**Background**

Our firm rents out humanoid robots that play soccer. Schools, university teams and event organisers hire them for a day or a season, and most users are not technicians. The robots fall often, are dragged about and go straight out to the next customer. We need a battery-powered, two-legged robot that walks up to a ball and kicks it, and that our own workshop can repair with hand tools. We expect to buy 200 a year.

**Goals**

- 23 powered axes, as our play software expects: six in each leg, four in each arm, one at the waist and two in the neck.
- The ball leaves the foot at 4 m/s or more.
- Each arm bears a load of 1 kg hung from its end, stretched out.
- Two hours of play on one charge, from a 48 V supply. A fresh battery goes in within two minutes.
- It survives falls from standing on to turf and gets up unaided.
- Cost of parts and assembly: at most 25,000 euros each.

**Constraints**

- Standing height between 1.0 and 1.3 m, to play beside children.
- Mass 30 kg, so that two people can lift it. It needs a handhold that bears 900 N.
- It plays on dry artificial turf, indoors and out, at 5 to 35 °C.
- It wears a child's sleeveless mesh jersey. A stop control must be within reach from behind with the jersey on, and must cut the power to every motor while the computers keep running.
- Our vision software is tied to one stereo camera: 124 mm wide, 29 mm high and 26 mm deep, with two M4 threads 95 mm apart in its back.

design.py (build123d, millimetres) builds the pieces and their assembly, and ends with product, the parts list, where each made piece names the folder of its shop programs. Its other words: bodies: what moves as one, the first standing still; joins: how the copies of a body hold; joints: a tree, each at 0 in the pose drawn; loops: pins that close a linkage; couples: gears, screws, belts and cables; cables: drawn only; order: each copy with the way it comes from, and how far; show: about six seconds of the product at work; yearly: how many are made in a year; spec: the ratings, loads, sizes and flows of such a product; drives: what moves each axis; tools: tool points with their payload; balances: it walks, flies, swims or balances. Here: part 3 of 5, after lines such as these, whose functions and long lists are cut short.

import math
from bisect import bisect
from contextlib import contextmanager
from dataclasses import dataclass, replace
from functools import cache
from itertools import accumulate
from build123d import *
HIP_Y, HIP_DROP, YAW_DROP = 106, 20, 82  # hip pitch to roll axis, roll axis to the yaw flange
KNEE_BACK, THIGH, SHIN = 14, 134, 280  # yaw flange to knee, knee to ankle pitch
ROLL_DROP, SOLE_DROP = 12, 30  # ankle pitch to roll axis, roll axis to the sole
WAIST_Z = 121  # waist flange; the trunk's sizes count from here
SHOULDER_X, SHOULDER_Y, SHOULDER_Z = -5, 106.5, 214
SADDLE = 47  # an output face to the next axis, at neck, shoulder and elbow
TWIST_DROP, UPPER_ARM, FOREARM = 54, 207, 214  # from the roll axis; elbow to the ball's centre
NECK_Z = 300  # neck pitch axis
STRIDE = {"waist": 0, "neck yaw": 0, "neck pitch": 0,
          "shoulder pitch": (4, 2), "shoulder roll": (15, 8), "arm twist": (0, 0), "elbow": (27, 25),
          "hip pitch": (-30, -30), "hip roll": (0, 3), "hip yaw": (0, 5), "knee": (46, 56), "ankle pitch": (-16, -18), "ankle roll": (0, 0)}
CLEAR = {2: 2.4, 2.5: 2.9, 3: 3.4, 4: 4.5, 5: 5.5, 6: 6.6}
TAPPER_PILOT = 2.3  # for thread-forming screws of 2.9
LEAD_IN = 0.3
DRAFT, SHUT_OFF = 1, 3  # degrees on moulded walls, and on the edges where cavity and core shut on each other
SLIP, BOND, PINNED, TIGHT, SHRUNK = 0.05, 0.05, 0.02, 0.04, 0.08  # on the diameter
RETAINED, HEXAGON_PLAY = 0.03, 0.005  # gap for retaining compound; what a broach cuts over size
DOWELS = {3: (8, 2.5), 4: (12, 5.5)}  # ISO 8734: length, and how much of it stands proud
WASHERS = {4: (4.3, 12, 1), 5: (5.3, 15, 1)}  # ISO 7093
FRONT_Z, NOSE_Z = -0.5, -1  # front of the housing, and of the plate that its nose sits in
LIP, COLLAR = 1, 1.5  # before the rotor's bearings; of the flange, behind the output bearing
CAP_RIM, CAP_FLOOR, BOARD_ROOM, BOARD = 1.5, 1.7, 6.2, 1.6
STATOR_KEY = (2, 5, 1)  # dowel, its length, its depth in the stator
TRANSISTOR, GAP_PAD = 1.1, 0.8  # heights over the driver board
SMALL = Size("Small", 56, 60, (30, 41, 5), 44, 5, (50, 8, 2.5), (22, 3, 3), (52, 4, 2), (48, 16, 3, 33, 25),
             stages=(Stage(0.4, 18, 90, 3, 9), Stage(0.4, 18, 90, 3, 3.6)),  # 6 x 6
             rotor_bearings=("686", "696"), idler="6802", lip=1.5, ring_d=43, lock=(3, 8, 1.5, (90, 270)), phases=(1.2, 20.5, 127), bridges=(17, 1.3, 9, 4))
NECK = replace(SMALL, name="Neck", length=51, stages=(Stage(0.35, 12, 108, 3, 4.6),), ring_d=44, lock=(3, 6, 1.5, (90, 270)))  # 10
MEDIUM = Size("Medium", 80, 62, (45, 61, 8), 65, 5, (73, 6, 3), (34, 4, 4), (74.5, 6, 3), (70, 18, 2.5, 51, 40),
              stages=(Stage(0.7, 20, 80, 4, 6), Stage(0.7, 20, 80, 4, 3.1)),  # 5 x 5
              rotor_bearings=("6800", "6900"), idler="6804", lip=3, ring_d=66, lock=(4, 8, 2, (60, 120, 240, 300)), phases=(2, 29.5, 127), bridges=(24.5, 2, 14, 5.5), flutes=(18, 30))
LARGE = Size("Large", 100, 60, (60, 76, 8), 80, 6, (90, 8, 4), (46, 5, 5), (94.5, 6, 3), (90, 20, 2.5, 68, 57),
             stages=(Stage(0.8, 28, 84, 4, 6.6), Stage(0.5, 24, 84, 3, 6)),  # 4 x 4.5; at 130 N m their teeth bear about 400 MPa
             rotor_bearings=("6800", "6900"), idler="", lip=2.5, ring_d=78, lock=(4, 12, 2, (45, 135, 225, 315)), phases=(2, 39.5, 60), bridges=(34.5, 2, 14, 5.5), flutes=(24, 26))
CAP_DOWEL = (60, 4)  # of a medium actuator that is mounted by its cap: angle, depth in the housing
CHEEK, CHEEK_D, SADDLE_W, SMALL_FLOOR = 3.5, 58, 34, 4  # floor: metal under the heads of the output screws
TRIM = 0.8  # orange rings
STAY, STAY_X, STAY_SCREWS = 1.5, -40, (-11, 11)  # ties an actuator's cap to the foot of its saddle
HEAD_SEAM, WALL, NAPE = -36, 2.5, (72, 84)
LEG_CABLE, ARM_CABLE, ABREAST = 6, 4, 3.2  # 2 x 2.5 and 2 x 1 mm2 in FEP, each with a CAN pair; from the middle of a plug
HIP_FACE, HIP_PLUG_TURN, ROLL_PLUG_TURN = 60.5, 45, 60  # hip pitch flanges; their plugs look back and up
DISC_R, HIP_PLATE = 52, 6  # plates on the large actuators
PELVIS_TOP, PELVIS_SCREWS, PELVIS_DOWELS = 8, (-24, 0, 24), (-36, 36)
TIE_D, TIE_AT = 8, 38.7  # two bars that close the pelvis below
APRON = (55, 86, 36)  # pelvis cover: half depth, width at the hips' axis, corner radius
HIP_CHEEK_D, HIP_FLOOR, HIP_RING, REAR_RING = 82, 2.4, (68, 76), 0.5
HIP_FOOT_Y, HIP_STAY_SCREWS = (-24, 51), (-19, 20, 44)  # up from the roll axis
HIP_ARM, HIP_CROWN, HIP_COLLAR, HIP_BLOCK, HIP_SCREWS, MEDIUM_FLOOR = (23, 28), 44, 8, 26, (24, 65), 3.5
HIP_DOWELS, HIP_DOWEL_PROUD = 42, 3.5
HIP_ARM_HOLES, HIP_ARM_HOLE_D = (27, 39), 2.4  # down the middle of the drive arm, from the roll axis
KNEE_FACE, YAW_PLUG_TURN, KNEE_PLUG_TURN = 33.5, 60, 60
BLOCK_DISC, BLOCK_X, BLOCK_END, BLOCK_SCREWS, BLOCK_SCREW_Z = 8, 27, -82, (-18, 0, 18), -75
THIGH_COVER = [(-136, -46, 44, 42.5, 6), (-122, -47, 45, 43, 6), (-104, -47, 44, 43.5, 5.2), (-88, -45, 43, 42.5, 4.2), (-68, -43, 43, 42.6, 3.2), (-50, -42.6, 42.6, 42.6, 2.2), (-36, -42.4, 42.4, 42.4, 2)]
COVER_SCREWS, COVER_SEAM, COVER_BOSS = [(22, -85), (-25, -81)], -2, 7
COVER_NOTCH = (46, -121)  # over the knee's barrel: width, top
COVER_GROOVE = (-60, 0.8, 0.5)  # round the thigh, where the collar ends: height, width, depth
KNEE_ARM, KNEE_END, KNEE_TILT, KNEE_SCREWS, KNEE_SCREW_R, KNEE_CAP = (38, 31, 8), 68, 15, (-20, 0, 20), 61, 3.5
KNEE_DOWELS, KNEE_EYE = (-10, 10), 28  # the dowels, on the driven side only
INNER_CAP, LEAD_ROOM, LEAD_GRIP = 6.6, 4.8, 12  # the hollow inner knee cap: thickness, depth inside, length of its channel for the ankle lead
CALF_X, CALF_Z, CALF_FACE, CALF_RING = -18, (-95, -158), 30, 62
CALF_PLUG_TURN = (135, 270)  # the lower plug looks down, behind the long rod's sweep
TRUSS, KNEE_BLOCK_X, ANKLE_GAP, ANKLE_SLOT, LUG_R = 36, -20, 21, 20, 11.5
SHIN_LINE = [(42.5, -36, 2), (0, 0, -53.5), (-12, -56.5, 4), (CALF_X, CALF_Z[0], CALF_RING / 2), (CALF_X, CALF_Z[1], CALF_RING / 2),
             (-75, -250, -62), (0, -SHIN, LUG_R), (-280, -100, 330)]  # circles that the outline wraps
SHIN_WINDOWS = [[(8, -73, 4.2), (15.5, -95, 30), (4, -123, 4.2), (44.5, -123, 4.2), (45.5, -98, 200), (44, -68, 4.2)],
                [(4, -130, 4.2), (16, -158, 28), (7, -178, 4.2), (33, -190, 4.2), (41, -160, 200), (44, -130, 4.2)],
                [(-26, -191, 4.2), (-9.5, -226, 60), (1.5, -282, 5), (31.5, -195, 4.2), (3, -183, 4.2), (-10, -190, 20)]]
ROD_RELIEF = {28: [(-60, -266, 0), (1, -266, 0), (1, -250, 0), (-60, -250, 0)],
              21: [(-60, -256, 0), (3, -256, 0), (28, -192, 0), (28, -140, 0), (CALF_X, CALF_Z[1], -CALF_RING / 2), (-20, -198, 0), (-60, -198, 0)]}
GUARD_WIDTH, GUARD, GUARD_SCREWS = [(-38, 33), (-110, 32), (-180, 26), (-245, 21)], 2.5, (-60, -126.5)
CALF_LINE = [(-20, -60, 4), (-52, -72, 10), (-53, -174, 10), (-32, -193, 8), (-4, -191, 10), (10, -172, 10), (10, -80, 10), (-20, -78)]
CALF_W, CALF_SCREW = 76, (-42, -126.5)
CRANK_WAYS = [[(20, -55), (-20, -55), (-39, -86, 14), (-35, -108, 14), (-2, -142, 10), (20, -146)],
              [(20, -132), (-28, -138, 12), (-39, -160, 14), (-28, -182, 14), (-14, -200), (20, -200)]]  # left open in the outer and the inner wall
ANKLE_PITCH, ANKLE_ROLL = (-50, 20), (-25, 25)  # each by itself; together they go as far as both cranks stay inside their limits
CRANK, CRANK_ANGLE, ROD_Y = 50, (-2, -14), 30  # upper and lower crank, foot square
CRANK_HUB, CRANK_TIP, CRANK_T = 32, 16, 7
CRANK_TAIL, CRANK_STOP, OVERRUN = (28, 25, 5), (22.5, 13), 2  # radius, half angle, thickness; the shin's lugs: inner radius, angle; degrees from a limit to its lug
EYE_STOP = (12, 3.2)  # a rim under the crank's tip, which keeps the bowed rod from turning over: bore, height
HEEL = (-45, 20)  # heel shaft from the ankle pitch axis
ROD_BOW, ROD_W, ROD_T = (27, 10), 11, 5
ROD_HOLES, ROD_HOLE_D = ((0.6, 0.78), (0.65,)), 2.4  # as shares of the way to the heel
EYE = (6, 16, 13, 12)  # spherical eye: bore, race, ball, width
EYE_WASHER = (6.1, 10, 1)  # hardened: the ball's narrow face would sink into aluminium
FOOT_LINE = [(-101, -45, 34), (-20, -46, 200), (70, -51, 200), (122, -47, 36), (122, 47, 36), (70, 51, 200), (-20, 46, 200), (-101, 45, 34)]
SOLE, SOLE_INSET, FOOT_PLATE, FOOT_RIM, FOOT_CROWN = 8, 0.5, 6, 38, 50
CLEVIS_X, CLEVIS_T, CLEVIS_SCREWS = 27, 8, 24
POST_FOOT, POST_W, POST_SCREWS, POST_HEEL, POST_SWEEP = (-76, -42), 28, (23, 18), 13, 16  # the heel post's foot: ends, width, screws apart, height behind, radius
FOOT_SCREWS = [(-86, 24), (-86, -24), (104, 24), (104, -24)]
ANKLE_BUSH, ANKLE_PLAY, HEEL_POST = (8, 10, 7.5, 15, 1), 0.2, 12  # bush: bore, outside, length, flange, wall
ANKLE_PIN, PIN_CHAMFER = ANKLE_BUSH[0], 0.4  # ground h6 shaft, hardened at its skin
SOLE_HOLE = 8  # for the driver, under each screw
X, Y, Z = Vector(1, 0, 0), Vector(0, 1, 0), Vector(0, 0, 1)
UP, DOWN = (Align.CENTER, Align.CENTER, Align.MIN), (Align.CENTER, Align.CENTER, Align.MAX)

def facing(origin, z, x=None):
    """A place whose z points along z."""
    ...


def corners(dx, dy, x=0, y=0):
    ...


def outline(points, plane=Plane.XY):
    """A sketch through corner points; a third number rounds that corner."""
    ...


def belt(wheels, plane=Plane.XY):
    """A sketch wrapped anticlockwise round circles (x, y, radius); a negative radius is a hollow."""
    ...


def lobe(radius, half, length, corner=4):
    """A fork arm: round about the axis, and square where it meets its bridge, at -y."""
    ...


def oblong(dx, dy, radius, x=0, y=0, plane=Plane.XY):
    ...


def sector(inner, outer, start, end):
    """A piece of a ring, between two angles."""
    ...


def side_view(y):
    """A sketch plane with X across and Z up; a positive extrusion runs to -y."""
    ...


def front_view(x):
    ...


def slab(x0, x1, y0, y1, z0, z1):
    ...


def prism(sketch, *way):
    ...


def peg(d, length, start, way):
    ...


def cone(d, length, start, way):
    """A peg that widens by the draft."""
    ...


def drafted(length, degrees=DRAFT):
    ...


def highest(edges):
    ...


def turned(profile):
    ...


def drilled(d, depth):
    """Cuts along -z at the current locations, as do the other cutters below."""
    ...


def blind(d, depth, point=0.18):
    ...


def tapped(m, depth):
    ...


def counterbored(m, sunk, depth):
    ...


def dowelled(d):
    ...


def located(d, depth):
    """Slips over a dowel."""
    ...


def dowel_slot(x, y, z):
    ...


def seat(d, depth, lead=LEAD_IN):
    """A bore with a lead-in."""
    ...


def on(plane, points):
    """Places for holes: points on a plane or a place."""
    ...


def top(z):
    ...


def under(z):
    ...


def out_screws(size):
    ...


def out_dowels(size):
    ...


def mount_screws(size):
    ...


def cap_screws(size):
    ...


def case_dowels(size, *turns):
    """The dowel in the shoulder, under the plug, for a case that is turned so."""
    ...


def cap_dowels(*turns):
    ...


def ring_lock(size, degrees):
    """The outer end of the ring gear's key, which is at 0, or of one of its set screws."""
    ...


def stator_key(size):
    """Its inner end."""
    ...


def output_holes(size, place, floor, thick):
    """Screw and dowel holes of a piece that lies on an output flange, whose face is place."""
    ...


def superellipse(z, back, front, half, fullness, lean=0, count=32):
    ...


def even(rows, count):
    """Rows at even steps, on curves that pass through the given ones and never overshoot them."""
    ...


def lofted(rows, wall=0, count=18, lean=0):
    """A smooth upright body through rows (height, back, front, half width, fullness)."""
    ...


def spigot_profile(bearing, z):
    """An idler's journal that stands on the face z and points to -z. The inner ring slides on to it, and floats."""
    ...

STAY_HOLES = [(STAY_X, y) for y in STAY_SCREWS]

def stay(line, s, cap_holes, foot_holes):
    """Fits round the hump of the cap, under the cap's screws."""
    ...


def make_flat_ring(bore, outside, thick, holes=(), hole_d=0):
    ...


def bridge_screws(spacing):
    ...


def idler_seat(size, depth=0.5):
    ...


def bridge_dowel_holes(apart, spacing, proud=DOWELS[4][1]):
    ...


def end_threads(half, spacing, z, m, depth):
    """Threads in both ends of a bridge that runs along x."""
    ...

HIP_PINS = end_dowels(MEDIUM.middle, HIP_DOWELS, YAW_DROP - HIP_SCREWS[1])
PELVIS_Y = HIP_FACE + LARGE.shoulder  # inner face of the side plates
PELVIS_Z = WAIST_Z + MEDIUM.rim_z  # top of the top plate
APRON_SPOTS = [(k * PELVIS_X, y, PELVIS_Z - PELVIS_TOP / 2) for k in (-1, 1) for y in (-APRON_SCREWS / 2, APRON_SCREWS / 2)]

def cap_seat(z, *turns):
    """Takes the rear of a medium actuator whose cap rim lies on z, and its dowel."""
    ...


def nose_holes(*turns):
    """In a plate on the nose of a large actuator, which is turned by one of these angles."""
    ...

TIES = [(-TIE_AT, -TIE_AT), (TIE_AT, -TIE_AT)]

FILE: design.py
PELVIS_HOLES = [(x, PELVIS_Z - PELVIS_TOP / 2) for x in PELVIS_SCREWS]
PELVIS_PINS = [(x, PELVIS_Z - PELVIS_TOP / 2) for x in PELVIS_DOWELS]


def make_pelvis_side():
    disc, x = (0, 0, DISC_R), PELVIS_DOWELS[1] + 1
    with BuildPart() as plate:
        extrude(belt([disc, (x, PELVIS_Z - 3, 5), (-x, PELVIS_Z - 3, 5), disc, (*TIES[0], 6), disc, (*TIES[1], 6)], Plane.XY.offset(NOSE_Z)), -HIP_PLATE)
        with on(top(NOSE_Z), PELVIS_PINS[:1]):
            located(4, HIP_PLATE)
        extrude(dowel_slot(*PELVIS_PINS[1], NOSE_Z), -HIP_PLATE, mode=Mode.SUBTRACT)
        nose_holes(-HIP_PLUG_TURN, 180 + HIP_PLUG_TURN)
        with on(top(NOSE_Z), PELVIS_HOLES + TIES):
            counterbored(4, 2.4, HIP_PLATE)
    return plate.part


def tapped_bar(d, length, m, lead=0):
    with BuildPart() as bar:
        Cylinder(d / 2, length)
        if lead:
            chamfer(bar.edges().filter_by(GeomType.CIRCLE), lead)
        with Locations(top(length / 2), under(-length / 2)):
            tapped(m, 9.5)
    return bar.part


def make_pelvis_tie():
    return tapped_bar(TIE_D, 2 * PELVIS_Y, 4)


def apron_line(wall):
    """Its legs spread by the draft, and touch the top plate's edges."""
    r, _, corner = APRON
    rim, seat_z = PELVIS_Z + 1, PELVIS_Z - PELVIS_TOP
    wide, narrow = (r - wall + drafted(z - seat_z) for z in (rim, wall - r))
    return outline([(-wide, rim), (-narrow, wall - r, corner - wall), (narrow, wall - r, corner - wall), (wide, rim)], Plane.XZ)

def apron_sides():
    """What lies between the cover's two edges, which lean where the mould shuts."""
    r, width, _ = APRON
    return prism(outline([(k * (width / 2 + drafted(z, SHUT_OFF)), z) for k, z in ((-1, 2 * r), (-1, -2 * r), (1, -2 * r), (1, 2 * r))], front_view(-2 * r)), 4 * r, 0, 0)


def pelvis_moulding():
    width = APRON[1]
    with BuildPart() as cover:
        extrude(apron_line(0), width, both=True)
        add(apron_sides(), mode=Mode.INTERSECT)
        fillet(cover.edges().filter_by(lambda e: abs(e.center().Y) > width / 4 and e.center().Z < PELVIS_Z), 1.5)
        extrude(apron_line(WALL), width, both=True, mode=Mode.SUBTRACT)
    return cover.part


def make_pelvis_cover():
    with BuildPart() as cover:
        add(pelvis_moulding())
        with Locations(*(facing(p, (p[0], 0, 0)) * top(2 * WALL) for p in APRON_SPOTS)):
            drilled(CLEAR[3], 2 * WALL + 1)
    return cover.part


HIP_FOOT = HIP_Y - HIP_FACE


def hip_foot(k):
    return facing((-HIP_FOOT, k * HIP_DROP, -MEDIUM.middle), X, Z)


def hip_wheels(k):
    low, high = HIP_FOOT_Y
    return [(0, 0, HIP_CHEEK_D / 2), (4 - HIP_FOOT, k * (high - 4), 4), (4 - HIP_FOOT, k * (low + 4), 4)][::k]


def hip_stay_holes(k):
    return [(STAY_X, k * y) for y in HIP_STAY_SCREWS]


def make_hip_stay():
    """Turned over for the right hip; the cable passes its hollow."""
    ring, ear, heel = hip_wheels(1)
    return stay(belt([ring, (-26, 43, -8), (ear[0] + 1.5, ear[1] - 1.5, 5.5), heel]), MEDIUM, cap_screws(MEDIUM), hip_stay_holes(1))


def make_hip_saddle(k):
    """Turns with the hip pitch output and carries the roll actuator; z is the roll axis."""
    low, high = (k * y for y in HIP_FOOT_Y)
    with BuildPart() as saddle:
        extrude(belt(hip_wheels(k), Plane.XY.offset(NOSE_Z)), -MEDIUM.nose)
        with BuildSketch(Plane.XY.offset(MEDIUM.shoulder)):
            add(outline([(-HIP_FOOT, low, 4), (-35, low, 1), (-35, high - 2 * k, 4), (-HIP_FOOT, high - 0.5 * k, 4)]))
            Circle(MEDIUM.od / 2 + 0.4, mode=Mode.SUBTRACT)
        extrude(amount=MEDIUM.rim_z - MEDIUM.shoulder)
        with on(under(MEDIUM.rim_z) * Rot(0, 0, 180), hip_stay_holes(-k)):
            tapped(4, 7.5)
        with Locations(top(NOSE_Z)):
            drilled(MEDIUM.nose_d, MEDIUM.nose)
        with on(top(NOSE_Z), mount_screws(MEDIUM)):
            counterbored(3, 2, MEDIUM.nose)
        with on(top(NOSE_Z), case_dowels(MEDIUM, -k * ROLL_PLUG_TURN)):
            located(3, MEDIUM.nose)
        flange = hip_foot(k) * Rot(0, 0, 30)
        output_holes(LARGE, flange, HIP_FLOOR, 11)
        pins = [flange * under(0) * Pos(*p) for p in out_dowels(LARGE)]
        with Locations(min(pins, key=lambda pin: abs(pin.position.Y))):  # the dowel hole under the barrel goes through
            drilled(LARGE.out[2], HIP_FOOT - MEDIUM.od / 2)
    return saddle.part


def make_hip_front_ring():
    return make_flat_ring(*HIP_RING, TRIM)


def make_hip_rear_ring():
    return make_flat_ring(MEDIUM.hump_d + 0.5, MEDIUM.od, REAR_RING, cap_screws(MEDIUM), 3.2)


HIP_ARM_T = HIP_CROWN - MEDIUM.middle


def make_hip_arm(driven):
    """Its back is crowned about the yaw axis, flush with the thigh."""
    length = YAW_DROP - HIP_COLLAR
    with BuildPart() as arm:
        extrude(lobe(*HIP_ARM, length, 2), HIP_ARM_T + 1)
        add(peg(2 * HIP_CROWN, 200, (0, -100, -MEDIUM.middle), Y), mode=Mode.INTERSECT)
        with on(top(HIP_ARM_T), bridge_screws(HIP_SCREWS)):
            counterbored(5, HIP_ARM_T - 6, HIP_ARM_T)
        if driven:
            output_holes(MEDIUM, top(0), MEDIUM_FLOOR, HIP_ARM_T)
            with Locations(top(HIP_ARM_T)):
                drilled(22, HIP_ARM_T)
            with on(top(HIP_ARM_T), [(0, -drop) for drop in HIP_ARM_HOLES]):
                drilled(HIP_ARM_HOLE_D, HIP_ARM_T)
            bridge_dowel_holes(HIP_DOWELS, HIP_SCREWS, HIP_DOWEL_PROUD)
        else:
            idler_seat(MEDIUM)
    return arm.part


def make_hip_bridge():
    with BuildPart() as bridge:
        Cylinder(HIP_CROWN - 0.5, HIP_COLLAR, align=UP)
        extrude(oblong(2 * MEDIUM.middle, 2 * HIP_ARM[1], 2), HIP_BLOCK)
        with Locations(top(HIP_BLOCK)):
            drilled(43, HIP_BLOCK - HIP_COLLAR)
            drilled(20, HIP_BLOCK)
        output_holes(MEDIUM, top(0), MEDIUM_FLOOR, HIP_COLLAR)
        end_threads(MEDIUM.middle, HIP_SCREWS[0], YAW_DROP - HIP_SCREWS[1], 5, 9)
        with on(*HIP_PINS):
            dowelled(4)
    return bridge.part


# ================================================================ thigh
BLOCK_Y = KNEE_FACE + LARGE.shoulder
BLOCK_Z = MEDIUM.rim_z - BLOCK_DISC  # underside of the block's disc


def make_thigh_block():
    with BuildPart() as block:
        with Locations(top(MEDIUM.rim_z)):
            Cylinder(MEDIUM.od / 2, BLOCK_DISC, align=DOWN)
        extrude(oblong(2 * BLOCK_X, 2 * BLOCK_Y, 4, plane=Plane.XY.offset(BLOCK_Z)), BLOCK_END - BLOCK_Z)
        cap_seat(MEDIUM.rim_z, YAW_PLUG_TURN, -YAW_PLUG_TURN)
        with on(top(MEDIUM.rim_z), cap_screws(MEDIUM)):
            drilled(CLEAR[3], BLOCK_DISC)
        with Locations(*(facing((x, k * BLOCK_Y, BLOCK_SCREW_Z), k * Y) for x in BLOCK_SCREWS for k in (-1, 1))):
            tapped(5, 9.5)
    return block.part


def from_knee(points, k):
    """Points (x, z) of the thigh as the knee actuator has them."""
    return [(x + KNEE_BACK, -k * (z + THIGH), *rest) for x, z, *rest in points]


def thigh_plate(k, z):
    wheels = from_knee([(-KNEE_BACK, -THIGH, DISC_R), (4 - BLOCK_X, BLOCK_Z - 4, 4), (BLOCK_X - 4, BLOCK_Z - 4, 4)], k)
    with BuildPart() as plate:
        extrude(belt(wheels[::k], Plane.XY.offset(z)), -HIP_PLATE)
        for points, d in (([(x, BLOCK_SCREW_Z) for x in BLOCK_SCREWS], CLEAR[5]), (COVER_SCREWS, 3)):
            with on(top(z), from_knee(points, k)):
                drilled(d, HIP_PLATE)
    return plate.part


def make_thigh_outer_plate(k):
    with BuildPart() as plate:
        add(thigh_plate(k, NOSE_Z))
        nose_holes(k * KNEE_PLUG_TURN)
    return plate.part


def make_thigh_inner_plate(k):
    """Takes the knee actuator's cap, and carries the idler."""
    back = -LARGE.length - HIP_PLATE
    with BuildPart() as plate:
        add(thigh_plate(k, -LARGE.length))
        with Locations(top(LARGE.rim_z)):
            Cylinder(LARGE.od / 2, LARGE.rim_z + LARGE.length, align=DOWN)
            drilled(LARGE.hump_d + 0.1, LARGE.rim_z + LARGE.length + 2)
        revolve(turned([(0, back), *spigot_profile(MEDIUM.idler, back)]), Axis.Z)
        with Locations(top(LARGE.rim_z)):
            drilled(12, 20)
        with on(under(back), cap_screws(LARGE)):
            counterbored(3, 5, LARGE.rim_z - back)
    return plate.part


def make_thigh_cover(front, k=0):
    """Flows from the round yaw actuator into the knee."""
    knee, wall = (-KNEE_BACK, -60, -THIGH), 2
    x, z = COVER_SCREWS[0 if front else 1]
    inside = [(h + (0.01 if n else -1) + (n == len(THIGH_COVER) - 1), back + wall, ahead - wall, half - wall, full) for n, (h, back, ahead, half, full) in enumerate(THIGH_COVER)]
    with BuildPart() as cover:
        add(lofted(THIGH_COVER, 0, 12) - lofted(inside, 0, 12))
        level, width, depth = COVER_GROOVE
        _, back, ahead, half, full = min(even(THIGH_COVER, 87), key=lambda row: abs(row[0] - level))
        floor = Face(superellipse(level - 1, back + depth, ahead - depth, half - depth, full))
        add(slab(-60, 60, -60, 60, level, level + width) - prism(floor, 0, 0, 3), mode=Mode.SUBTRACT)
        split(bisect_by=front_view(COVER_SEAM), keep=Keep.TOP if front else Keep.BOTTOM)
        add(peg(2 * DISC_R + 2, 2 * KNEE_FACE, (-KNEE_BACK, -KNEE_FACE, -THIGH), Y), mode=Mode.SUBTRACT)
        add(peg(2 * KNEE_ARM[0] + 3, 120, knee, Y), mode=Mode.SUBTRACT)
        for side in (-1, 1):
            place = facing((x, side * (BLOCK_Y + HIP_PLATE), z), side * Y)
            with Locations(place):
                Cylinder(3.5, COVER_BOSS + 1, align=UP)
            with Locations(place * top(COVER_BOSS + 6)):
                counterbored(3, 6, COVER_BOSS + 6)
        if front:
            extrude(oblong(COVER_NOTCH[0], 40, 3, 0, COVER_NOTCH[1] - 20, front_view(20)), 40, mode=Mode.SUBTRACT)
        else:
            add([slab(-60, -KNEE_BACK, -60, 60, -140, -89), slab(-60, -33, -60, 60, -140, -78)], mode=Mode.SUBTRACT)  # room for the folded shin
            extrude(Rot(0, 0, k * YAW_PLUG_TURN) * oblong(16, 16, 6, 0, MEDIUM.plug_z, front_view(-30)), -30, mode=Mode.SUBTRACT)  # the yaw plug looks inward, clear of the folded calf
            extrude(oblong(10, 18, 4, k * (KNEE_FACE + LARGE.plug_z), -78, front_view(-33)), -30, mode=Mode.SUBTRACT)  # for the cable to the knee's plug
    return cover.part


# ================================================================ shin
KNEE_HOLES = [(x, -KNEE_SCREW_R) for x in KNEE_SCREWS]
KNEE_PINS = [(x, -KNEE_SCREW_R) for x in KNEE_DOWELS]
KNEE_CAP_SCREWS = [(-22, -44), (22, -44)]
KNEE_LEAD_X, KNEE_LEAD_Y = KNEE_SCREWS[2] / 2, KNEE_FACE + KNEE_ARM[2] + LEAD_ROOM / 2  # the ankle lead leaves between two of the arm's screws


def knee_shape():
    return lobe(*KNEE_ARM[:2], KNEE_END, 8)


def make_knee_arm(driven):
    """The idler arm has no dowels: it finds its place on its bearing, and is then screwed tight."""
    thick = KNEE_ARM[2]
    with BuildPart() as arm:
        extrude(knee_shape(), thick)
        with on(top(thick), KNEE_HOLES):
            counterbored(5, 3, thick)
        with on(top(thick), KNEE_CAP_SCREWS):
            drilled(3, thick)
        if driven:
            with on(top(thick), KNEE_PINS[:1]):
                located(4, thick)
            extrude(dowel_slot(*KNEE_PINS[1], thick), -thick, mode=Mode.SUBTRACT)
            output_holes(LARGE, top(0), 4, thick)
            with Locations(top(thick)):
                drilled(30, thick)
        else:
            idler_seat(MEDIUM, 1)
    return arm.part


def make_knee_cap():
    with BuildPart() as cap:
        extrude(knee_shape(), KNEE_CAP)
        fillet(highest(cap.edges()), 2.5)
        revolve(turned([(0, 1.2), (20, 1.2), (23, KNEE_CAP), (0, KNEE_CAP)]), Axis.Z, mode=Mode.SUBTRACT)
        with Locations(top(KNEE_CAP)):
            drilled(KNEE_EYE, KNEE_CAP)
        with on(top(KNEE_CAP), KNEE_CAP_SCREWS):
            counterbored(3, 1.8, KNEE_CAP)
    return cap.part


def make_inner_knee_cap(k):
    """The lead to the ankle motors crosses the knee's axis in here, and so keeps its length as the knee bends."""
    r, rim, boss_y = KNEE_ARM[0], WALL, KNEE_CAP_SCREWS[0][1]
    with BuildPart() as cap:
        extrude(knee_shape(), INNER_CAP)
        fillet(highest(cap.edges()), 1.5)
        extrude(lobe(r - rim, KNEE_ARM[1] - rim, KNEE_END - rim, 8 - rim), LEAD_ROOM, mode=Mode.SUBTRACT)
        with Locations((-k * (r / 2 + 3), boss_y - 8, 0)):
            Box(r, 3 * r, LEAD_ROOM, align=(Align.CENTER, Align.MIN, Align.MIN), mode=Mode.SUBTRACT)  # open behind, where the lead comes from the thigh
        with on(top(0), KNEE_CAP_SCREWS):
            Cylinder(4.5, LEAD_ROOM, align=UP)
        with Locations((k * KNEE_LEAD_X, LEAD_GRIP / 2 - KNEE_END, 0)):
            Box(ARM_CABLE + 2 * rim, LEAD_GRIP, LEAD_ROOM, align=UP)
            Box(ARM_CABLE, LEAD_GRIP, LEAD_ROOM, align=UP, mode=Mode.SUBTRACT)
        with on(top(INNER_CAP), KNEE_CAP_SCREWS):
            counterbored(3, 1.8, INNER_CAP)
    return cap.part


def knee_place(k):
    """The inner face of the knee arm on side k of the shin."""
    return Rot(0, -KNEE_TILT, 0) * facing((0, k * KNEE_FACE, 0), k * Y, -k * X)


def calf_place(n, k):
    """The output face of the upper or lower ankle actuator; the upper one looks outward."""
    out = k * (1, -1)[n]
    return facing((CALF_X, out * CALF_FACE, CALF_Z[n]), out * Y)


def calf_case(n, k):
    return calf_place(n, k) * Rot(0, 0, -k * CALF_PLUG_TURN[n])


def crank_stops(n, outer):
    """The two lugs that a crank's tail meets, just beyond its limits."""
    faces = [(180 + limit + k * (OVERRUN + CRANK_TAIL[1]), k) for limit, k in zip(CRANK_LIMITS[n], (-1, 1))]
    return [Plane.XZ * Pos(CALF_X, CALF_Z[n]) * sector(CRANK_STOP[0], outer, a, a + k * CRANK_STOP[1]) for a, k in faces]


def make_shin_frame(k):
    mount = SMALL.shoulder + CHEEK
    tilt, ring_r, upper = math.radians(KNEE_TILT), CALF_RING / 2 - 0.5, Vector(CALF_X, 0, CALF_Z[0])
    above = [(x, x * math.tan(tilt) - KNEE_END / math.cos(tilt)) for x in (KNEE_BLOCK_X, 60)] + [(60, 0), (KNEE_BLOCK_X, 0)]
    block = (belt(SHIN_LINE, Plane.XZ) & outline(above, Plane.XZ)).face()
    collar = (block + Plane.XZ * Pos(CALF_X, CALF_Z[0]) * Face(Wire.make_circle(ring_r))).face()
    collar = collar.fillet_2d(2.2, collar.vertices().filter_by(lambda v: abs((Vector(v) - upper).length - ring_r) < 0.01 and v.Z > CALF_Z[0] + 10))
    stops = [crank_stops(n, ring_r) for n in (0, 1)]
    spur = (block - Plane.XZ * Pos(CALF_X, CALF_Z[0]) * Face(Wire.make_circle(SMALL.od / 2 + 0.5)) + stops[0][0]).face()  # the first lug grows from the knee block
    stops[0][0] = spur.fillet_2d(2.2, spur.vertices().filter_by(lambda v: SMALL.od / 2 < (Vector(v) - upper).length < ring_r + 0.01 and abs(v.X - KNEE_BLOCK_X) < 2))
    with BuildPart() as frame:
        extrude(belt(SHIN_LINE, Plane.XZ), TRUSS / 2, both=True)
        extrude(block, KNEE_FACE, both=True)
        add(prism(collar, 0, k * (CALF_FACE + mount), 0))
        extrude([outline(window, Plane.XZ) for window in SHIN_WINDOWS], KNEE_FACE, both=True, mode=Mode.SUBTRACT)
        for n in (0, 1):
            with Locations(calf_place(n, k) * top(mount)):
                if n:
                    Cylinder(ring_r, CALF_FACE + mount, align=DOWN)
                Cylinder(SMALL.od / 2 + 0.5, 10, align=UP, mode=Mode.SUBTRACT)
                drilled(SMALL.nose_d, CHEEK)
            out = k * (1, -1)[n]
            add([prism(Pos(0, out * KNEE_FACE, 0) * lug, 0, out * (CALF_FACE + mount - KNEE_FACE), 0) for lug in stops[n]])
            with Locations(calf_place(n, k) * top(SMALL.shoulder)):
                drilled(SMALL.od + 0.3, 70)
            with on(calf_place(n, k) * top(mount), mount_screws(SMALL)):
                drilled(CLEAR[2.5], CHEEK)
            with on(calf_case(n, k) * top(mount), case_dowels(SMALL, 0)):
                located(3, CHEEK)
        with on(knee_place(k), KNEE_PINS):
            dowelled(4)
        extrude(oblong(ANKLE_GAP, 2 * ANKLE_SLOT, 4.2, 0, -SHIN, Plane.YZ), 30, both=True, mode=Mode.SUBTRACT)
        for side in (-1, 1):
            add([prism(belt(line, side_view(side * TRUSS / 2)), 0, side * (width - TRUSS) / 2, 0) for width, line in ROD_RELIEF.items()], mode=Mode.SUBTRACT)
            with on(knee_place(side), KNEE_HOLES):
                tapped(5, 10)
            with Locations(facing((0, side * TRUSS / 2, -SHIN), side * Y)):
                seat(ANKLE_BUSH[1], TRUSS / 2, ANKLE_BUSH[4])
            with Locations(facing((CALF_SCREW[0], side * TRUSS / 2, CALF_SCREW[1]), side * Y)):
                tapped(3, 8)
        with Locations(*(guard_spot(z) * top(1) for z in GUARD_SCREWS)):
            tapped(3, 9)
    return frame.part


def guard_spot(z):
    x, centre, r = SHIN_LINE[-1]
    return facing((round(x + math.sqrt(r * r - (z - centre) ** 2), 1), 0, z), X)


def shin_front(grow):
    return belt([(*SHIN_LINE[0][:2], SHIN_LINE[0][2] + grow), (-40, -30, 1), (0, -SHIN, LUG_R + grow), (*SHIN_LINE[-1][:2], SHIN_LINE[-1][2] + grow)], Plane.XZ)


def make_shin_guard():
    edge = [(half, z, 2 if n in (0, len(GUARD_WIDTH) - 1) else 200) for n, (z, half) in enumerate(GUARD_WIDTH)]
    with BuildPart() as guard:
        extrude(shin_front(GUARD), 40, both=True)
        extrude(shin_front(0.05), 40, both=True, mode=Mode.SUBTRACT)
        extrude(outline(edge + [(-y, z, r) for y, z, r in edge[::-1]], front_view(12)), 60, mode=Mode.INTERSECT)
        with Locations(*(guard_spot(z) * top(5) for z in GUARD_SCREWS)):
            counterbored(3, 3.5, 7)
    return guard.part


def make_calf_cover(k):
    half, wall = CALF_W / 2, 2
    with BuildPart() as cover:
        extrude(outline(CALF_LINE, Plane.XZ), half, both=True)
        fillet(cover.edges().filter_by(lambda e: abs(e.center().Y) > half - 0.1 and e.center().X < -20.5), 3)
        extrude(outline([(30, -62), (-20, -62), (-50, -73.4, 8), (-51, -173, 8), (-31.5, -191, 6), (30, -191)], Plane.XZ), half - wall, both=True, mode=Mode.SUBTRACT)
        add([slab(-27, 30, wall - half, half - wall, -200, -50), slab(-45, 0, -TRUSS / 2 - 0.5, TRUSS / 2 + 0.5, -200, -176), slab(-33, 30, -50, 50, -79, -50)], mode=Mode.SUBTRACT)
        for way, side in zip(CRANK_WAYS, (k, -k)):
            add(prism(outline(way, side_view(side * (half - wall - 0.5))), 0, side * 10, 0), mode=Mode.SUBTRACT)
        for side in (-1, 1):
            place = facing((CALF_SCREW[0], side * TRUSS / 2, CALF_SCREW[1]), side * Y)
            with Locations(place):
                Cylinder(4.5, half - TRUSS / 2 - 1, align=UP)
            with Locations(place * top(half - TRUSS / 2)):
                counterbored(3, half - TRUSS / 2 - 3, half - TRUSS / 2)
        with Locations(calf_case(0, k) * facing((48, 0, SMALL.lamp_z), X)):
            drilled(6, 18)  # shows the upper status light; the lower one shines between the actuators
    return cover.part


CRANK_TOP = ROD_Y + EYE[3] / 2 + EYE_WASHER[2] + CRANK_T - CALF_FACE


def make_crank():
    reach, half, thick = CRANK_TAIL
    with BuildPart() as crank:
        extrude(belt([(0, 0, CRANK_HUB / 2), (CRANK, 0, CRANK_TIP / 2)], Plane.XY.offset(CRANK_TOP)), -CRANK_T)
        fillet(highest(crank.edges()), 1.5)
        Cylinder(CRANK_HUB / 2, CRANK_TOP - CRANK_T, align=UP)
        with BuildSketch() as tail:
            Circle(CRANK_HUB / 2)
            add(sector(CRANK_HUB / 4, reach, 180 - half, 180 + half))
            fillet(tail.vertices().filter_by(lambda v: -CRANK_HUB / 2 < v.X < 0), 3.2)
        extrude(amount=thick)
        with Locations((CRANK, 0, CRANK_TOP - CRANK_T)):
            Cylinder(CRANK_TIP / 2, EYE_STOP[1], align=DOWN)
            drilled(*EYE_STOP)
        output_holes(SMALL, top(0), SMALL_FLOOR, CRANK_TOP)
        with Locations((CRANK, 0, CRANK_TOP)):
            drilled(6, CRANK_T)
    return crank.part


def rod_length(n):
    a = math.radians(CRANK_ANGLE[n])
    return round(math.hypot(CALF_X + CRANK * math.cos(a) - HEEL[0], CALF_Z[n] + CRANK * math.sin(a) + SHIN - HEEL[1]), 1)


def make_rod(n):
    """Bowed to pass the lower actuator; the eyes are at the origin and along x."""
    length, r = rod_length(n), EYE[1] / 2 + 2
    bow = Edge.make_three_point_arc((0, 0), (length / 2, ROD_BOW[n]), (length, 0))
    with BuildPart() as rod:
        with BuildSketch():
            SlotArc(bow, ROD_W)
            with Locations((0, 0), (length, 0)):
                Circle(r)
                Circle(EYE[1] / 2, mode=Mode.SUBTRACT)
        extrude(amount=ROD_T / 2, both=True)
        with BuildSketch(Plane.XY.offset(ROD_T / 2), Plane.XY.offset(-ROD_T / 2)):
            SlotArc(bow.trim(16 / length, 1 - 16 / length), 4.5)
        extrude(amount=0.8, both=True, mode=Mode.SUBTRACT)
        with on(top(ROD_T / 2), [bow @ share for share in ROD_HOLES[n]]):
            drilled(ROD_HOLE_D, ROD_T)
    return rod.part


def make_eye_race():
    with BuildPart() as race:
        Cylinder((EYE[1] + TIGHT) / 2, ROD_T)
        Sphere(EYE[2] / 2 + 0.02, mode=Mode.SUBTRACT)
    return race.part


def make_eye_ball():
    with BuildPart() as ball:
        Sphere(EYE[2] / 2)
        Box(20, 20, EYE[3], mode=Mode.INTERSECT)
        Cylinder(3.8, EYE[3])
        Cylinder(EYE[0] / 2 + 0.01, EYE[3], mode=Mode.SUBTRACT)
    return ball.part


# ================================================================ ankle and foot
def make_ankle_cross():
    """Both pins slide in with retaining compound, and their end washers centre them."""
    end, low = CLEVIS_X - 0.3, -ROLL_DROP - 6.5
    with BuildPart() as cross:
        extrude(outline([(-end, low), (end, low), (end, -5.5), (7, -5.5, 3.2), (7, 7, 6.5), (-7, 7, 6.5), (-7, -5.5, 3.2), (-end, -5.5)], Plane.XZ), 6.5, both=True)
        add(peg(12, ANKLE_GAP - 0.6, (0, 0.3 - ANKLE_GAP / 2, 0), Y))
        with Locations(facing((0, ANKLE_GAP / 2 - 0.3, 0), Y), facing((end, 0, -ROLL_DROP), X)):
            seat(ANKLE_PIN + RETAINED, 2 * end, PIN_CHAMFER)
    return cross.part


PITCH_PIN, ROLL_PIN = (2 * (half + ANKLE_BUSH[4] + ANKLE_PLAY) for half in (TRUSS / 2, CLEVIS_X + CLEVIS_T))


def make_ankle_pin(length):
    return tapped_bar(ANKLE_PIN, length, 5, PIN_CHAMFER)


def make_ankle_bush():
    """Its flange lies on z = 0. Pressed into an H7 bore, it runs with 0.03 of play."""
    bore, od, length, flange, wall = ANKLE_BUSH[0] + 0.03, *ANKLE_BUSH[1:]
    with BuildPart() as bush:
        revolve(turned([(bore / 2, wall, 0.6), (flange / 2, wall), (flange / 2, 0), (od / 2, 0), (od / 2, wall - length, LEAD_IN), (bore / 2, wall - length)]), Axis.Z)
    return bush.part


FOOT_TOP = SOLE + FOOT_PLATE
HEEL_Z = SOLE_DROP + ROLL_DROP + HEEL[1]
CLEVIS_HOLES = corners(2 * CLEVIS_X + CLEVIS_T, CLEVIS_SCREWS)
POST_HOLES = corners(*POST_SCREWS, sum(POST_FOOT) / 2)
POST_PINS = [(sum(POST_FOOT) / 2, k * POST_SCREWS[1] / 2) for k in (-1, 1)]


def make_clevis():
    """z is the roll axis, and y is up."""
    base = FOOT_TOP - SOLE_DROP
    with BuildPart() as clevis:
        extrude(belt([(0, 0, 11), (-16, base + 2, 2), (16, base + 2, 2)]), CLEVIS_T)
        with Locations(top(CLEVIS_T)):
            seat(ANKLE_BUSH[1], CLEVIS_T, ANKLE_BUSH[4])
        with Locations(*(facing((k * CLEVIS_SCREWS / 2, base, CLEVIS_T / 2), -Y) for k in (-1, 1))):
            tapped(4, 7.5)
    return clevis.part


def make_heel_post():
    """Stands on a long foot, since the rods pull at a slant."""
    (back, front), r, end = POST_FOOT, HEEL_POST / 2, ROD_Y - EYE[3] / 2 - EYE_WASHER[2]
    line = [(back + 1, FOOT_TOP + 1, 1), (front - 1, FOOT_TOP + 1, 1), (HEEL[0], HEEL_Z, r),
            (HEEL[0] - r - POST_SWEEP, FOOT_TOP + POST_HEEL + POST_SWEEP + 2, -POST_SWEEP), (back + 3, FOOT_TOP + POST_HEEL - 3, 3)]
    with BuildPart() as post:
        extrude(belt(line, Plane.XZ), POST_W / 2, both=True)
        add(peg(HEEL_POST, 2 * end, (HEEL[0], -end, HEEL_Z), Y))
        with Locations(*(facing((HEEL[0], k * end, HEEL_Z), k * Y) for k in (-1, 1))):
            tapped(6, 13.5)
        with on(under(FOOT_TOP) * Rot(0, 0, 180), POST_HOLES):
            tapped(4, 7.5)
        with on(under(FOOT_TOP) * Rot(0, 0, 180), POST_PINS):
            blind(3 + PINNED, DOWELS[3][1] + 1)
    return post.part


def foot_corners(inset, sx=1, sy=1):
    return [(sx * x - math.copysign(inset, x) * (r < 100), sy * y - math.copysign(inset, y), r * min(sx, sy) - inset) for x, y, r in FOOT_LINE]


def foot_line(z, *size):
    return outline(foot_corners(*size), Plane.XY.offset(z))


def make_foot_plate():
    with BuildPart() as plate:
        extrude(foot_line(SOLE, WALL + 0.4), FOOT_PLATE)
        extrude(oblong(42, 66, 8, 65, 0, Plane.XY.offset(FOOT_TOP)), -3, mode=Mode.SUBTRACT)
        with on(top(FOOT_TOP), POST_PINS):
            drilled(3 - PINNED, FOOT_PLATE)
        with on(under(SOLE) * Rot(0, 0, 180), CLEVIS_HOLES + POST_HOLES):
            counterbored(4, 2.4, FOOT_PLATE)
        with on(under(SOLE) * Rot(0, 0, 180), FOOT_SCREWS):
            counterbored(3, 3, FOOT_PLATE)
    return plate.part


def foot_body(wall):
    lean = wall + drafted(FOOT_RIM - SOLE)
    rows = ((SOLE - wall, wall), (FOOT_RIM - 2 - wall / 2, lean), (FOOT_RIM + 1 - wall, lean + 2.5), (FOOT_CROWN - wall, wall, 0.62, 0.76))
    return Solid.make_loft([foot_line(*row).outer_wire() for row in rows], ruled=True)


def make_foot_cover():
    with BuildPart() as cover:
        room = foot_body(WALL)
        _, rim, _, crown = room.edges().filter_by(lambda e: e.bounding_box().size.Z < 0.01).group_by(Axis.Z)
        add(foot_body(0) - room.fillet(WALL / 2, rim + crown))
        add([cone(6, 40, (*p, FOOT_TOP), Z) & foot_body(1.2) for p in FOOT_SCREWS])
        add([cone(TAPPER_PILOT - drafted(30), 25, (*p, FOOT_TOP + 25), -Z) for p in FOOT_SCREWS], mode=Mode.SUBTRACT)
        extrude(outline([(-53, -24.5, 3), (-30, -24.5, 10), (-18, -31, 10), (64, -35, 8), (64, 35, 8), (-18, 31, 10), (-30, 24.5, 10), (-53, 24.5, 3)], Plane.XY.offset(FOOT_TOP)), 50, mode=Mode.SUBTRACT)
    return cover.part


def make_sole():
    with BuildPart() as sole:
        extrude(foot_line(0, SOLE_INSET), SOLE)
        with on(top(SOLE), CLEVIS_HOLES + POST_HOLES + FOOT_SCREWS):
            drilled(SOLE_HOLE, SOLE)
    return sole.part


# ================================================================ the mechanism: links, joints, copies and the order of assembly
SIDES = (("left", 1), ("right", -1))
ANKLE_Z = -HIP_DROP - YAW_DROP - THIGH - SHIN
POSE = {"pelvis": Location()}
PLACES, BODIES, BODY_OF = {}, {"pelvis": []}, {}
JOINTS, JOINS, COUPLES, LOOPS, DRIVES, CABLES, ORDER = [], [], [], [], [], [], []
BENCH = [ORDER]


def angle(name, k=1):
    value = STRIDE[name]
    return value[k < 0] if isinstance(value, tuple) else value


def turn(at, axis, degrees):
    return Pos(at) * Location((0, 0, 0), tuple(axis), degrees) * Pos(-Vector(at))


def point(body, p):
    return [round(v, 3) for v in (POSE[body] * Pos(p)).position]


def way(body, v):
    return [round(c, 5) for c in (POSE[body] * Pos(v)).position - POSE[body].position]


def axis_of(place):
    return (place * top(1)).position - place.position


def hinge(name, parent, child, at, axis, limits=None, now=0):
    POSE[child] = POSE[parent] * turn(at, axis, now)
    JOINTS.append({"name": name, "type": "hinge", "on": parent, "moves": child, "at": point(parent, at), "axis": way(parent, axis)})
    if limits:
        JOINTS[-1]["range"] = [round(v - now, 1) for v in limits]


def put(piece, body, place=Location()):
    PLACES.setdefault(piece, []).append(POSE[body] * place)
    copy = f"{piece}-{len(PLACES[piece])}"
    BODIES.setdefault(body, []).append(copy)
    BODY_OF[copy] = body
    return copy


def step(copies, body=None, side=None, travel=0):
    """The copies come in from that side, which is given as for the straight robot."""
    copies = [copies] if isinstance(copies, str) else list(copies)
    BENCH[-1].append({"put": copies, "from": way(body, side), "travel": travel} if body else {"put": copies})


def fit(piece, body, place, travel, way_in=1):
    """One copy, which comes in along its own z (or against it)."""
    copy = put(piece, body, place)
    step(copy, body, axis_of(place) * way_in, travel)
    return copy


@contextmanager
def bench(name):
    """What is built aside as a group."""
    BENCH.append([])
    yield "@" + name
    ORDER.append({"group": name, "steps": BENCH.pop()})


def screws(kind, body, place, points=((0, 0),)):  # those in metal go in with thread locker, which is not listed as a join
    step([put(kind, body, place * Pos(*p)) for p in points], body, axis_of(place), float(kind.rpartition("x")[2]) + 25)


def dowels(d, body, place, points, holder, proud=None, length=None):
    """Pressed into the face at place."""
    length, proud = length or DOWELS[d][0], proud or DOWELS[d][1]
    pins = [put(f"Dowel {d}x{length}", body, place * Pos(*p, proud - length)) for p in points]
    step(pins, body, axis_of(place), 15)
    JOINS.extend([pin, holder, "press"] for pin in pins)


def washered(kind, m, body, place):
    fit(f"Washer M{m}", body, place, 10)
    screws(kind, body, place * top(WASHERS[m][2]))


def bearing(number, outer_body, inner_body, place):
    """Stands on z = 0 of place."""
    return [put(f"Bearing {number} outer ring", outer_body, place), put(f"Bearing {number} inner ring", inner_body, place)]


RATINGS = {"Neck": (5, 7, 716), "Small": (18, 36, 1030), "Medium": (30, 60, 625), "Large": (45, 90, 716)}  # N m rated and peak, degrees a second
ANKLE_RATINGS = ((24, 48, 1030), (15, 30, 710))  # pitch and roll, from both motors
PLUGS, SOCKETS = {}, {}

def actuator(s, joint, case, out, place, out_place, cap_later=False, by_cap=False, rating=None):
    """Builds one actuator aside. case and out are the links of its housing and its flange; by_cap: it is mounted by its cap, not by its nose."""
    n, rotor, back = s.name, joint + " rotor", -axis_of(place)
    kin = "Small" if s is NECK else n  # the neck's differs only in housing and gearing
    hinge(rotor, case, rotor, place.position, axis_of(place))
    board_place = place * under(s.board_z) * Rot(0, 0, 180)
    socket_place = place * under(s.board_back) * Pos(s.socket_r, 0, 0)
    shift = top(s.board_z - (SMALL if s is NECK else s).board_z)
    with bench(joint + " board") as fitted:
        step(board := put(f"{kin} driver board", case, board_place))
        socket = fit("Bus socket", case, socket_place, 10)
    with bench(joint + " driver") as driver:
        step(cap := put(f"{kin} cap", case, place * shift))
        pads = fit(f"{kin} gap pads", case, board_place * top(BOARD + TRANSISTOR), 10, -1)
        step(fitted, case, -back, 20)
        screws("Thin screw M2x5", case, place * top(s.board_z), [(0, s.board_screw), (0, -s.board_screw)])
    with bench(joint + " input shaft") as shaft:  # the sun gear stands on the anvil while its bearings are pressed on
        step(sun := put(f"{n} sun gear", rotor, place))
        inner = [fit(f"{n} inner ring gear", case, place * top(s.ring_z), 30, -1)] if s.nest else []
        plate = fit(f"{kin} bearing plate", case, place * top(s.ring_z), s.length, -1)
        for number, z in zip(s.rotor_bearings, (s.gear_z - LIP, s.seat_z)):
            step(rings := bearing(number, case, rotor, place * under(z)), case, back, s.length)
            JOINS.extend([[rings[0], plate, "glue"], [rings[1], sun, "press"]])
    with bench(joint + " actuator") as group:
        step(housing := put(f"{n} housing", case, place))
        rollers = [put(f"{kin} output bearing outer ring", case, place * top(s.bearing_z)), put(f"{kin} output bearing inner ring", out, place * top(s.bearing_z))]
        step(rollers, case, back, s.length)
        flange = fit(f"{kin} flange", out, out_place, s.length + 5, -1)
        ring, carrier = put(f"{n} ring gear", case, place), put(f"{n} planet carrier", out, out_place)
        key = fit("Dowel {}x{}".format(*s.lock), case, place * ring_lock(s, 0) * top(-s.lock[1]), 15)
        step([ring, carrier], case, back, s.length + 5)
        for a in s.lock[3]:
            screws("Set screw M{}x{}".format(*s.lock), case, place * ring_lock(s, a))
        clamp = fit(f"{kin} clamp ring", out, out_place, 10)
        step(shaft, case, back, s.length)
        hub = fit(f"{kin} rotor hub", rotor, place * top(s.stack_top), s.length, -1)
        stator_pin = fit("Dowel {}x{}".format(*STATOR_KEY), case, place * stator_key(s), 10)
        motor = [put(f"{kin} {part}", body, place * top(s.stack_z)) for part, body in (("stator", case), ("windings", case), ("magnet ring", rotor))]
        step(motor, case, back, s.length)
        magnet = fit("Encoder ring", rotor, place * top(s.magnet_z), 30, -1)
        pin = fit("Short encoder pin" if s is NECK else "Encoder pin", out, place * top(s.magnet_z), s.length, -1)
        lamp = fit("Light pipe", case, place * facing((s.od / 2 - 0.15, 0, s.lamp_z), X), 8)
        if by_cap:
            dowels(3, case, place * under(s.end_z) * Rot(0, 0, 180), [(x, -y) for x, y in cap_dowels(0)], housing, DOWELS[3][0] - CAP_DOWEL[1])
        else:
            dowels(3, case, place * top(s.shoulder), case_dowels(s, 0), housing)
        step(driver, case, back, 25)
        if not cap_later and not by_cap:
            screws("Screw M2x6" if s.cap[2] == 2 else "Screw M3x8", case, place * under(s.rim_z), cap_screws(s))
    JOINS.extend([[rollers[0], housing, "press"], [rollers[1], flange, "glue"], [clamp, flange, "glue"], [ring, housing, "press"], [carrier, flange, "press"], [carrier, flange, "glue"], [plate, housing, "press"],
                  [hub, sun, "glue"], [motor[0], housing, "glue"], [motor[2], hub, "glue"], [magnet, hub, "glue"], [pin, flange, "glue"], [lamp, housing, "press"],
                  [socket, board, "solder"], [pads, cap, "glue"], [key, housing, "press"], [stator_pin, housing, "press"], *([part, plate, "glue"] for part in inner)])
    driven = next(j for j in JOINTS if j["name"] == joint)
    sense = round(Vector(driven["axis"]).dot(Vector(way(case, axis_of(place))))) * (1 if driven["on"] == case else -1)
    COUPLES.append({"follows": rotor, "drive": joint, "ratio": sense * s.ratio, "between": [sun, carrier], "unit": True})
    rated, peak, speed = rating or RATINGS[n]
    DRIVES.append({"joint": joint, "by": [motor[0], motor[2]], "rated": rated, "peak": peak, "speed": speed, "brake": False})
    PLUGS[joint], SOCKETS[joint] = (case, place, s), (socket, socket_place)
    return group


def plug_in(joint, piece="Bus plug", before=None):
    """before: a move that it makes first, counted outward, where the straight way is not free."""
    (case, place, _), (socket, at) = PLUGS[joint], SOCKETS[joint]
    plug, outward = put(piece, case, at), (place * Pos(-1, 0, 0)).position - place.position
    if before:
        BENCH[-1].append({"put": [plug], "path": [way(case, outward * 14), way(case, before)]})
    else:
        step(plug, case, outward, 8)
    JOINS.append([plug, socket, "press"])


def mount(s, body, place, z, kind):
    screws(kind, body, place * top(z), mount_screws(s))


def bolt_on(s, body, place, floor):
    screws({SMALL: "Screw M3x10", MEDIUM: "Screw M4x12", LARGE: "Button screw M5x12"}[s], body, place * top(floor), out_screws(s))


def fit_stay(s, body, place, case):
    """place is the saddle's, and case the actuator's."""
    fit("Saddle stay", body, place * top(s.rim_z - STAY), 20, -1)
    screws("Pan screw M2x6", body, case * under(s.rim_z - STAY), cap_screws(s))
    screws("Button screw M4x8", body, place * under(s.rim_z - STAY) * Rot(0, 0, 180), STAY_HOLES)


def arm_place(place, toward, s=None):
    """For the fork arm on the output at place, whose bridge lies toward that way; with s, for the arm on the idler."""
    z = axis_of(place) * (-1 if s else 1)
    return facing((place * top(-2 * s.middle if s else 0)).position, z, (-toward).cross(z))


def idler(name, piece, number, fork, case, place):
    """The idler arm with its bearing, which is pressed in aside by its outer ring."""
    with bench(name + " idler") as group:
        step(arm := put(piece, fork, place))
        step(rings := bearing(number, fork, case, place), fork, -axis_of(place), 15)
    JOINS.append([rings[0], arm, "press"])
    return group


def close_fork(name, kind, s, fork, case, place, toward, floor, bridge, bridge_floor, points):
    """Bolts a fork's two arms to the actuator at place and to their bridge, and gives the drive arm."""
    near, far = arm_place(place, toward), arm_place(place, toward, s)
    arm = fit(f"{kind} drive arm", fork, near, 25)
    bolt_on(SMALL if s is NECK else s, fork, near, floor)
    screws(bridge, fork, near * top(bridge_floor), points)
    step(idler(name, f"{kind} idler arm", s.idler, fork, case, far), fork, axis_of(far), 25)
    screws(bridge, fork, far * top(bridge_floor), points)
    return arm


def crank_angle(n, pitch):
    """Where a crank stands when the foot is pitched so and not rolled."""
    heel = (turn((0, 0, 0), Y, pitch) * Pos(HEEL[0], 0, HEEL[1])).position
    dx, dz = heel.X - CALF_X, heel.Z - SHIN - CALF_Z[n]
    d = math.hypot(dx, dz)
    return math.degrees(math.atan2(dz, dx) + math.acos((CRANK ** 2 + d * d - rod_length(n) ** 2) / (2 * CRANK * d)))


# ---------------------------------------------------------------- joints, from the pelvis out
ankle = (turn((0, 0, 0), Y, angle("hip pitch")) * turn((-KNEE_BACK, 0, ANKLE_Z + SHIN), Y, angle("knee")) * Pos(-KNEE_BACK, 0, ANKLE_Z)).position
POSE["pelvis"] = Pos(0, 0, SOLE_DROP + ROLL_DROP - ankle.Z) * Rot(0, 0, -90)
TRUNK_AT, HEAD_AT = top(WAIST_Z), top(WAIST_Z + NECK_Z)
hinge("waist", "pelvis", "trunk", (0, 0, WAIST_Z), Z, (-58, 58), angle("waist"))
hinge("neck yaw", "trunk", "neck", (0, 0, WAIST_Z + NECK_Z - SADDLE), Z, (-58, 58), angle("neck yaw"))
hinge("neck pitch", "neck", "head", HEAD_AT.position, Y, (-18, 47), angle("neck pitch"))
CRANK_LIMITS = [(math.floor(crank_angle(n, ANKLE_PITCH[0])), math.ceil(crank_angle(n, ANKLE_PITCH[1]))) for n in (0, 1)]


def limb(side, k, parent, chain):
    for name, link, at, axis, limits in chain:
        hinge(f"{side} {name}", parent, f"{side} {link}", at, axis, limits, angle(name, k))
        parent = f"{side} {link}"


def shoulder_at(k):
    return Vector(SHOULDER_X, k * (SHOULDER_Y + SADDLE), WAIST_Z + SHOULDER_Z)


def hip_at(k):
    return Vector(0, k * HIP_Y, -HIP_DROP)


def knee_at(k):
    return hip_at(k) - X * KNEE_BACK - Z * (YAW_DROP + THIGH)


for side, k in SIDES:
    limb(side, k, "trunk", [("shoulder pitch", "shoulder", shoulder_at(k) - Y * k * SADDLE, Y, (-188, 68)),
                            ("shoulder roll", "shoulder fork", shoulder_at(k), X * k, (-4, 178)),
                            ("arm twist", "upper arm", shoulder_at(k) - Z * TWIST_DROP, Z * k, (-128, 128)),
                            ("elbow", "forearm", shoulder_at(k) - Z * UPPER_ARM, -Y, (0, 120))])
    limb(side, k, "pelvis", [("hip pitch", "hip", Y * k * HIP_FACE, Y, (-118, 118)),
                             ("hip roll", "hip fork", hip_at(k), X * k, (-21, 88)),
                             ("hip yaw", "thigh", hip_at(k) - Z * YAW_DROP, Z * k, (-58, 58)),
                             ("knee", "shin", knee_at(k), Y, (0, 123)),
                             ("ankle pitch", "ankle cross", knee_at(k) - Z * SHIN, Y, ANKLE_PITCH),
                             ("ankle roll", "foot", knee_at(k) - Z * (SHIN + ROLL_DROP), X * k, ANKLE_ROLL)])
    next(joint for joint in JOINTS if joint["name"] == f"{side} hip roll")["after"] = {f"{side} shoulder roll": 80}  # the hanging arm is in the way of a leg that is raised sideways


# ---------------------------------------------------------------- legs
def build_shin(side, k):
    shin, cross, foot = f"{side} shin", f"{side} ankle cross", f"{side} foot"
    here, Side = Pos(knee_at(k)), side.title()
    ankle, floor = here * top(-SHIN), here * top(-SHIN - ROLL_DROP - SOLE_DROP)
    with bench(foot) as shoe:
        step(plate := put("Foot plate", foot, floor))
        dowels(3, foot, floor * top(FOOT_TOP), POST_PINS, plate)
        fit("Heel post", foot, floor, 10)
        screws("Button screw M4x10", foot, floor * under(SOLE + 2.4) * Rot(0, 0, 180), POST_HOLES)
        step(put("Foot cover", foot, floor), foot, Z, 70)
        screws("Tapping screw 2.9x13", foot, floor * under(SOLE + 3) * Rot(0, 0, 180), FOOT_SCREWS)
    with bench(shin) as group:
        step(frame := put(f"{Side} shin frame", shin, here))
        cranks, axes = [], (f"{side} ankle pitch", f"{side} ankle roll")
        for n, which in enumerate(("outer", "inner")):
            name, out, place = f"{side} {which} crank", k * (1, -1)[n], here * calf_place(n, k)
            hinge(name, shin, name, place.position, -Y, CRANK_LIMITS[n], crank_angle(n, angle("ankle pitch", k)))
            cranks.append((name, out, place))
            step(actuator(SMALL, name, shin, name, here * calf_case(n, k), place, rating=ANKLE_RATINGS[n]), shin, -out * Y, 75)
            DRIVES[-1].update({"joint": axes[n], "with": axes[1 - n]})  # both cranks one way pitch the foot, against each other they roll it
            mount(SMALL, shin, place, SMALL.shoulder + CHEEK, "Button screw M2.5x8")
            plug_in(name, ("Bus plug", "End plug")[n])
        for out in (-1, 1):
            JOINS.append([fit("Ankle bush", shin, ankle * facing((0, out * TRUSS / 2, 0), out * Y), 12), frame, "press"])
        dowels(4, shin, here * knee_place(k), KNEE_PINS, frame)
        step(block := put("Ankle cross", cross, ankle), cross, -Z, 35)
        JOINS.append([fit("Ankle pitch pin", cross, ankle * facing((0, 0, 0), Y), 45), block, "glue"])
        for out in (-1, 1):
            washered("Button screw M5x8", 5, cross, ankle * facing((0, out * PITCH_PIN / 2, 0), out * Y))
        roll = ankle * top(-ROLL_DROP)
        JOINS.append([fit("Ankle roll pin", cross, roll * facing((0, 0, 0), X), 80), block, "glue"])
        for end in (-1, 1):
            place = roll * facing((end * CLEVIS_X, 0, 0), end * X, end * Y)
            with bench(f"{side} {'toe' if end > 0 else 'heel'} clevis") as clevis:
                step(lug := put("Foot clevis", foot, place))
                JOINS.append([fit("Ankle bush", foot, place * top(CLEVIS_T), 12), lug, "press"])
            step(clevis, foot, end * X, 20)
            washered("Button screw M5x8", 5, cross, roll * facing((end * ROLL_PIN / 2, 0, 0), end * X))
        step(shoe, foot, (-Z - X / 10).normalized(), 70)
        screws("Button screw M4x10", foot, floor * under(SOLE + 2.4) * Rot(0, 0, 180), CLEVIS_HOLES)
        JOINS.append([fit("Sole", foot, floor, 15, -1), plate, "glue"])
        for n, (crank, out, place) in enumerate(cranks):
            rod = crank.replace("crank", "rod")
            tip = place * Pos(CRANK, 0, ROD_Y - CALF_FACE)
            heel = floor * facing((HEEL[0], out * ROD_Y, HEEL_Z), out * Y)
            ends = [(POSE[shin].inverse() * POSE[body] * at).position for body, at in ((crank, tip), (foot, heel))]
            POSE[rod] = POSE[shin]
            JOINTS.append({"name": rod, "type": "ball", "on": crank, "moves": rod, "at": point(crank, tip.position), "axis": way(shin, Y),
                           "range": {"tilt": [-8, 8], "lean": [-8, 8], "turn": [-60, 60]}})
            LOOPS.append({"type": "ball", "between": [rod, foot], "at": point(foot, heel.position)})
            lie = facing(ends[0], -Y, ends[1] - ends[0])
            with bench(rod) as link:
                step(bar := put(("Long rod", "Short rod")[n], rod, lie))
                for x, body, at in ((0, crank, tip), (rod_length(n), foot, heel)):
                    step(eye := [put("Spherical eye race", rod, lie * Pos(x, 0, 0)), put("Spherical eye ball", body, at)], rod, Y, 15)
                    JOINS.append([eye[0], bar, "press"])
                fit("Eye washer", crank, tip * top(EYE[3] / 2), 10)
                lever = fit("Ankle crank", crank, place, 20)
                screws("Button screw M6x20", crank, tip * under(-EYE[3] / 2))
            fit("Eye washer", foot, heel * top(-EYE[3] / 2 - EYE_WASHER[2]), 10)
            step(link, shin, out * Y, 40)
            bolt_on(SMALL, crank, place, SMALL_FLOOR)
            JOINS.append([fit("Crank cap", crank, place * top(CRANK_TOP), 8), lever, "glue"])
            screws("Button screw M6x25", foot, heel * top(EYE[3] / 2))
        step(put(f"{Side} calf cover", shin, here), shin, -X, 80)
        for out in (-1, 1):
            screws("Screw M3x10", shin, here * facing((CALF_SCREW[0], out * (TRUSS / 2 + 3), CALF_SCREW[1]), out * Y))
        step(put("Shin guard", shin, here), shin, X, 20)
        for z in GUARD_SCREWS:
            screws("Button screw M3x8", shin, here * guard_spot(z) * top(1.5))
    return group


def build_leg(side, k):
    """From the hip fork's bridge down."""
    fork, thigh, shin, Side = f"{side} hip fork", f"{side} thigh", f"{side} shin", side.title()
    here = Pos(hip_at(k) - Z * YAW_DROP)
    knee = facing(knee_at(k) + Y * k * KNEE_FACE, k * Y)
    arms = [Pos(knee_at(k)) * knee_place(out) for out in (k, -k)]
    lower = build_shin(side, k)
    back = knee * under(-LARGE.length - HIP_PLATE)
    with bench(f"{side} knee") as joint:
        step(put(f"{Side} outer thigh plate", thigh, knee))
        step(actuator(LARGE, f"{side} knee", thigh, shin, case := knee * Rot(0, 0, k * KNEE_PLUG_TURN), arms[0], cap_later=True, rating=(45, 130, 670)), thigh, -k * Y, 25)
        mount(LARGE, thigh, case, NOSE_Z - 2.4, "Button screw M4x10")
        plug_in(f"{side} knee")
        fit(f"{Side} inner thigh plate", thigh, knee, 20, -1)
        screws("Screw M3x12", thigh, back * top(-5), cap_screws(LARGE))
    with bench(f"{side} leg") as group:
        step(put("Thigh block", thigh, here))
        step(actuator(MEDIUM, f"{side} hip yaw", thigh, fork, here * Rot(0, 0, k * YAW_PLUG_TURN), here, by_cap=True), thigh, Z, 25)
        screws("Screw M3x16", thigh, here * under(BLOCK_Z), cap_screws(MEDIUM))
        step(joint, thigh, -Z, 30)
        bolts = from_knee([(x, BLOCK_SCREW_Z) for x in BLOCK_SCREWS], k)
        screws("Button screw M5x14", thigh, knee * top(NOSE_Z), bolts)
        screws("Button screw M5x14", thigh, back, [(-x, y) for x, y in bolts])
        for (x, z), piece, end in zip(COVER_SCREWS, ("Thigh front cover", f"{Side} thigh rear cover"), (X, -X)):
            step(put(piece, thigh, here), thigh, end, 80)
            for out in (-1, 1):
                screws("Button screw M3x12", thigh, here * facing((x, out * (BLOCK_Y + HIP_PLATE + COVER_BOSS), z), out * Y))
        plug_in(f"{side} hip yaw")
        bridge = fit("Hip bridge", fork, here, 15)
        bolt_on(MEDIUM, fork, here, MEDIUM_FLOOR)
        dowels(4, fork, here * HIP_PINS[0], HIP_PINS[1], bridge, HIP_DOWEL_PROUD, 10)
        step(lower, shin, -Z, 60)
        fit("Knee drive arm", shin, arms[0], 20)
        bolt_on(LARGE, shin, arms[0], 4)
        step(idler(f"{side} knee", "Knee idler arm", MEDIUM.idler, shin, thigh, arms[1]), shin, -k * Y, 20)
        for place, cap, thick, kind in zip(arms, ("Knee cap", f"{Side} inner knee cap"), (KNEE_CAP, INNER_CAP), ("Button screw M3x8", "Button screw M3x12")):
            screws("Button screw M5x14", shin, place * top(KNEE_ARM[2] - 3), KNEE_HOLES)
            fit(cap, shin, place * top(KNEE_ARM[2]), 10)
            screws(kind, shin, place * top(KNEE_ARM[2] + thick - 1.8), KNEE_CAP_SCREWS)
    return group
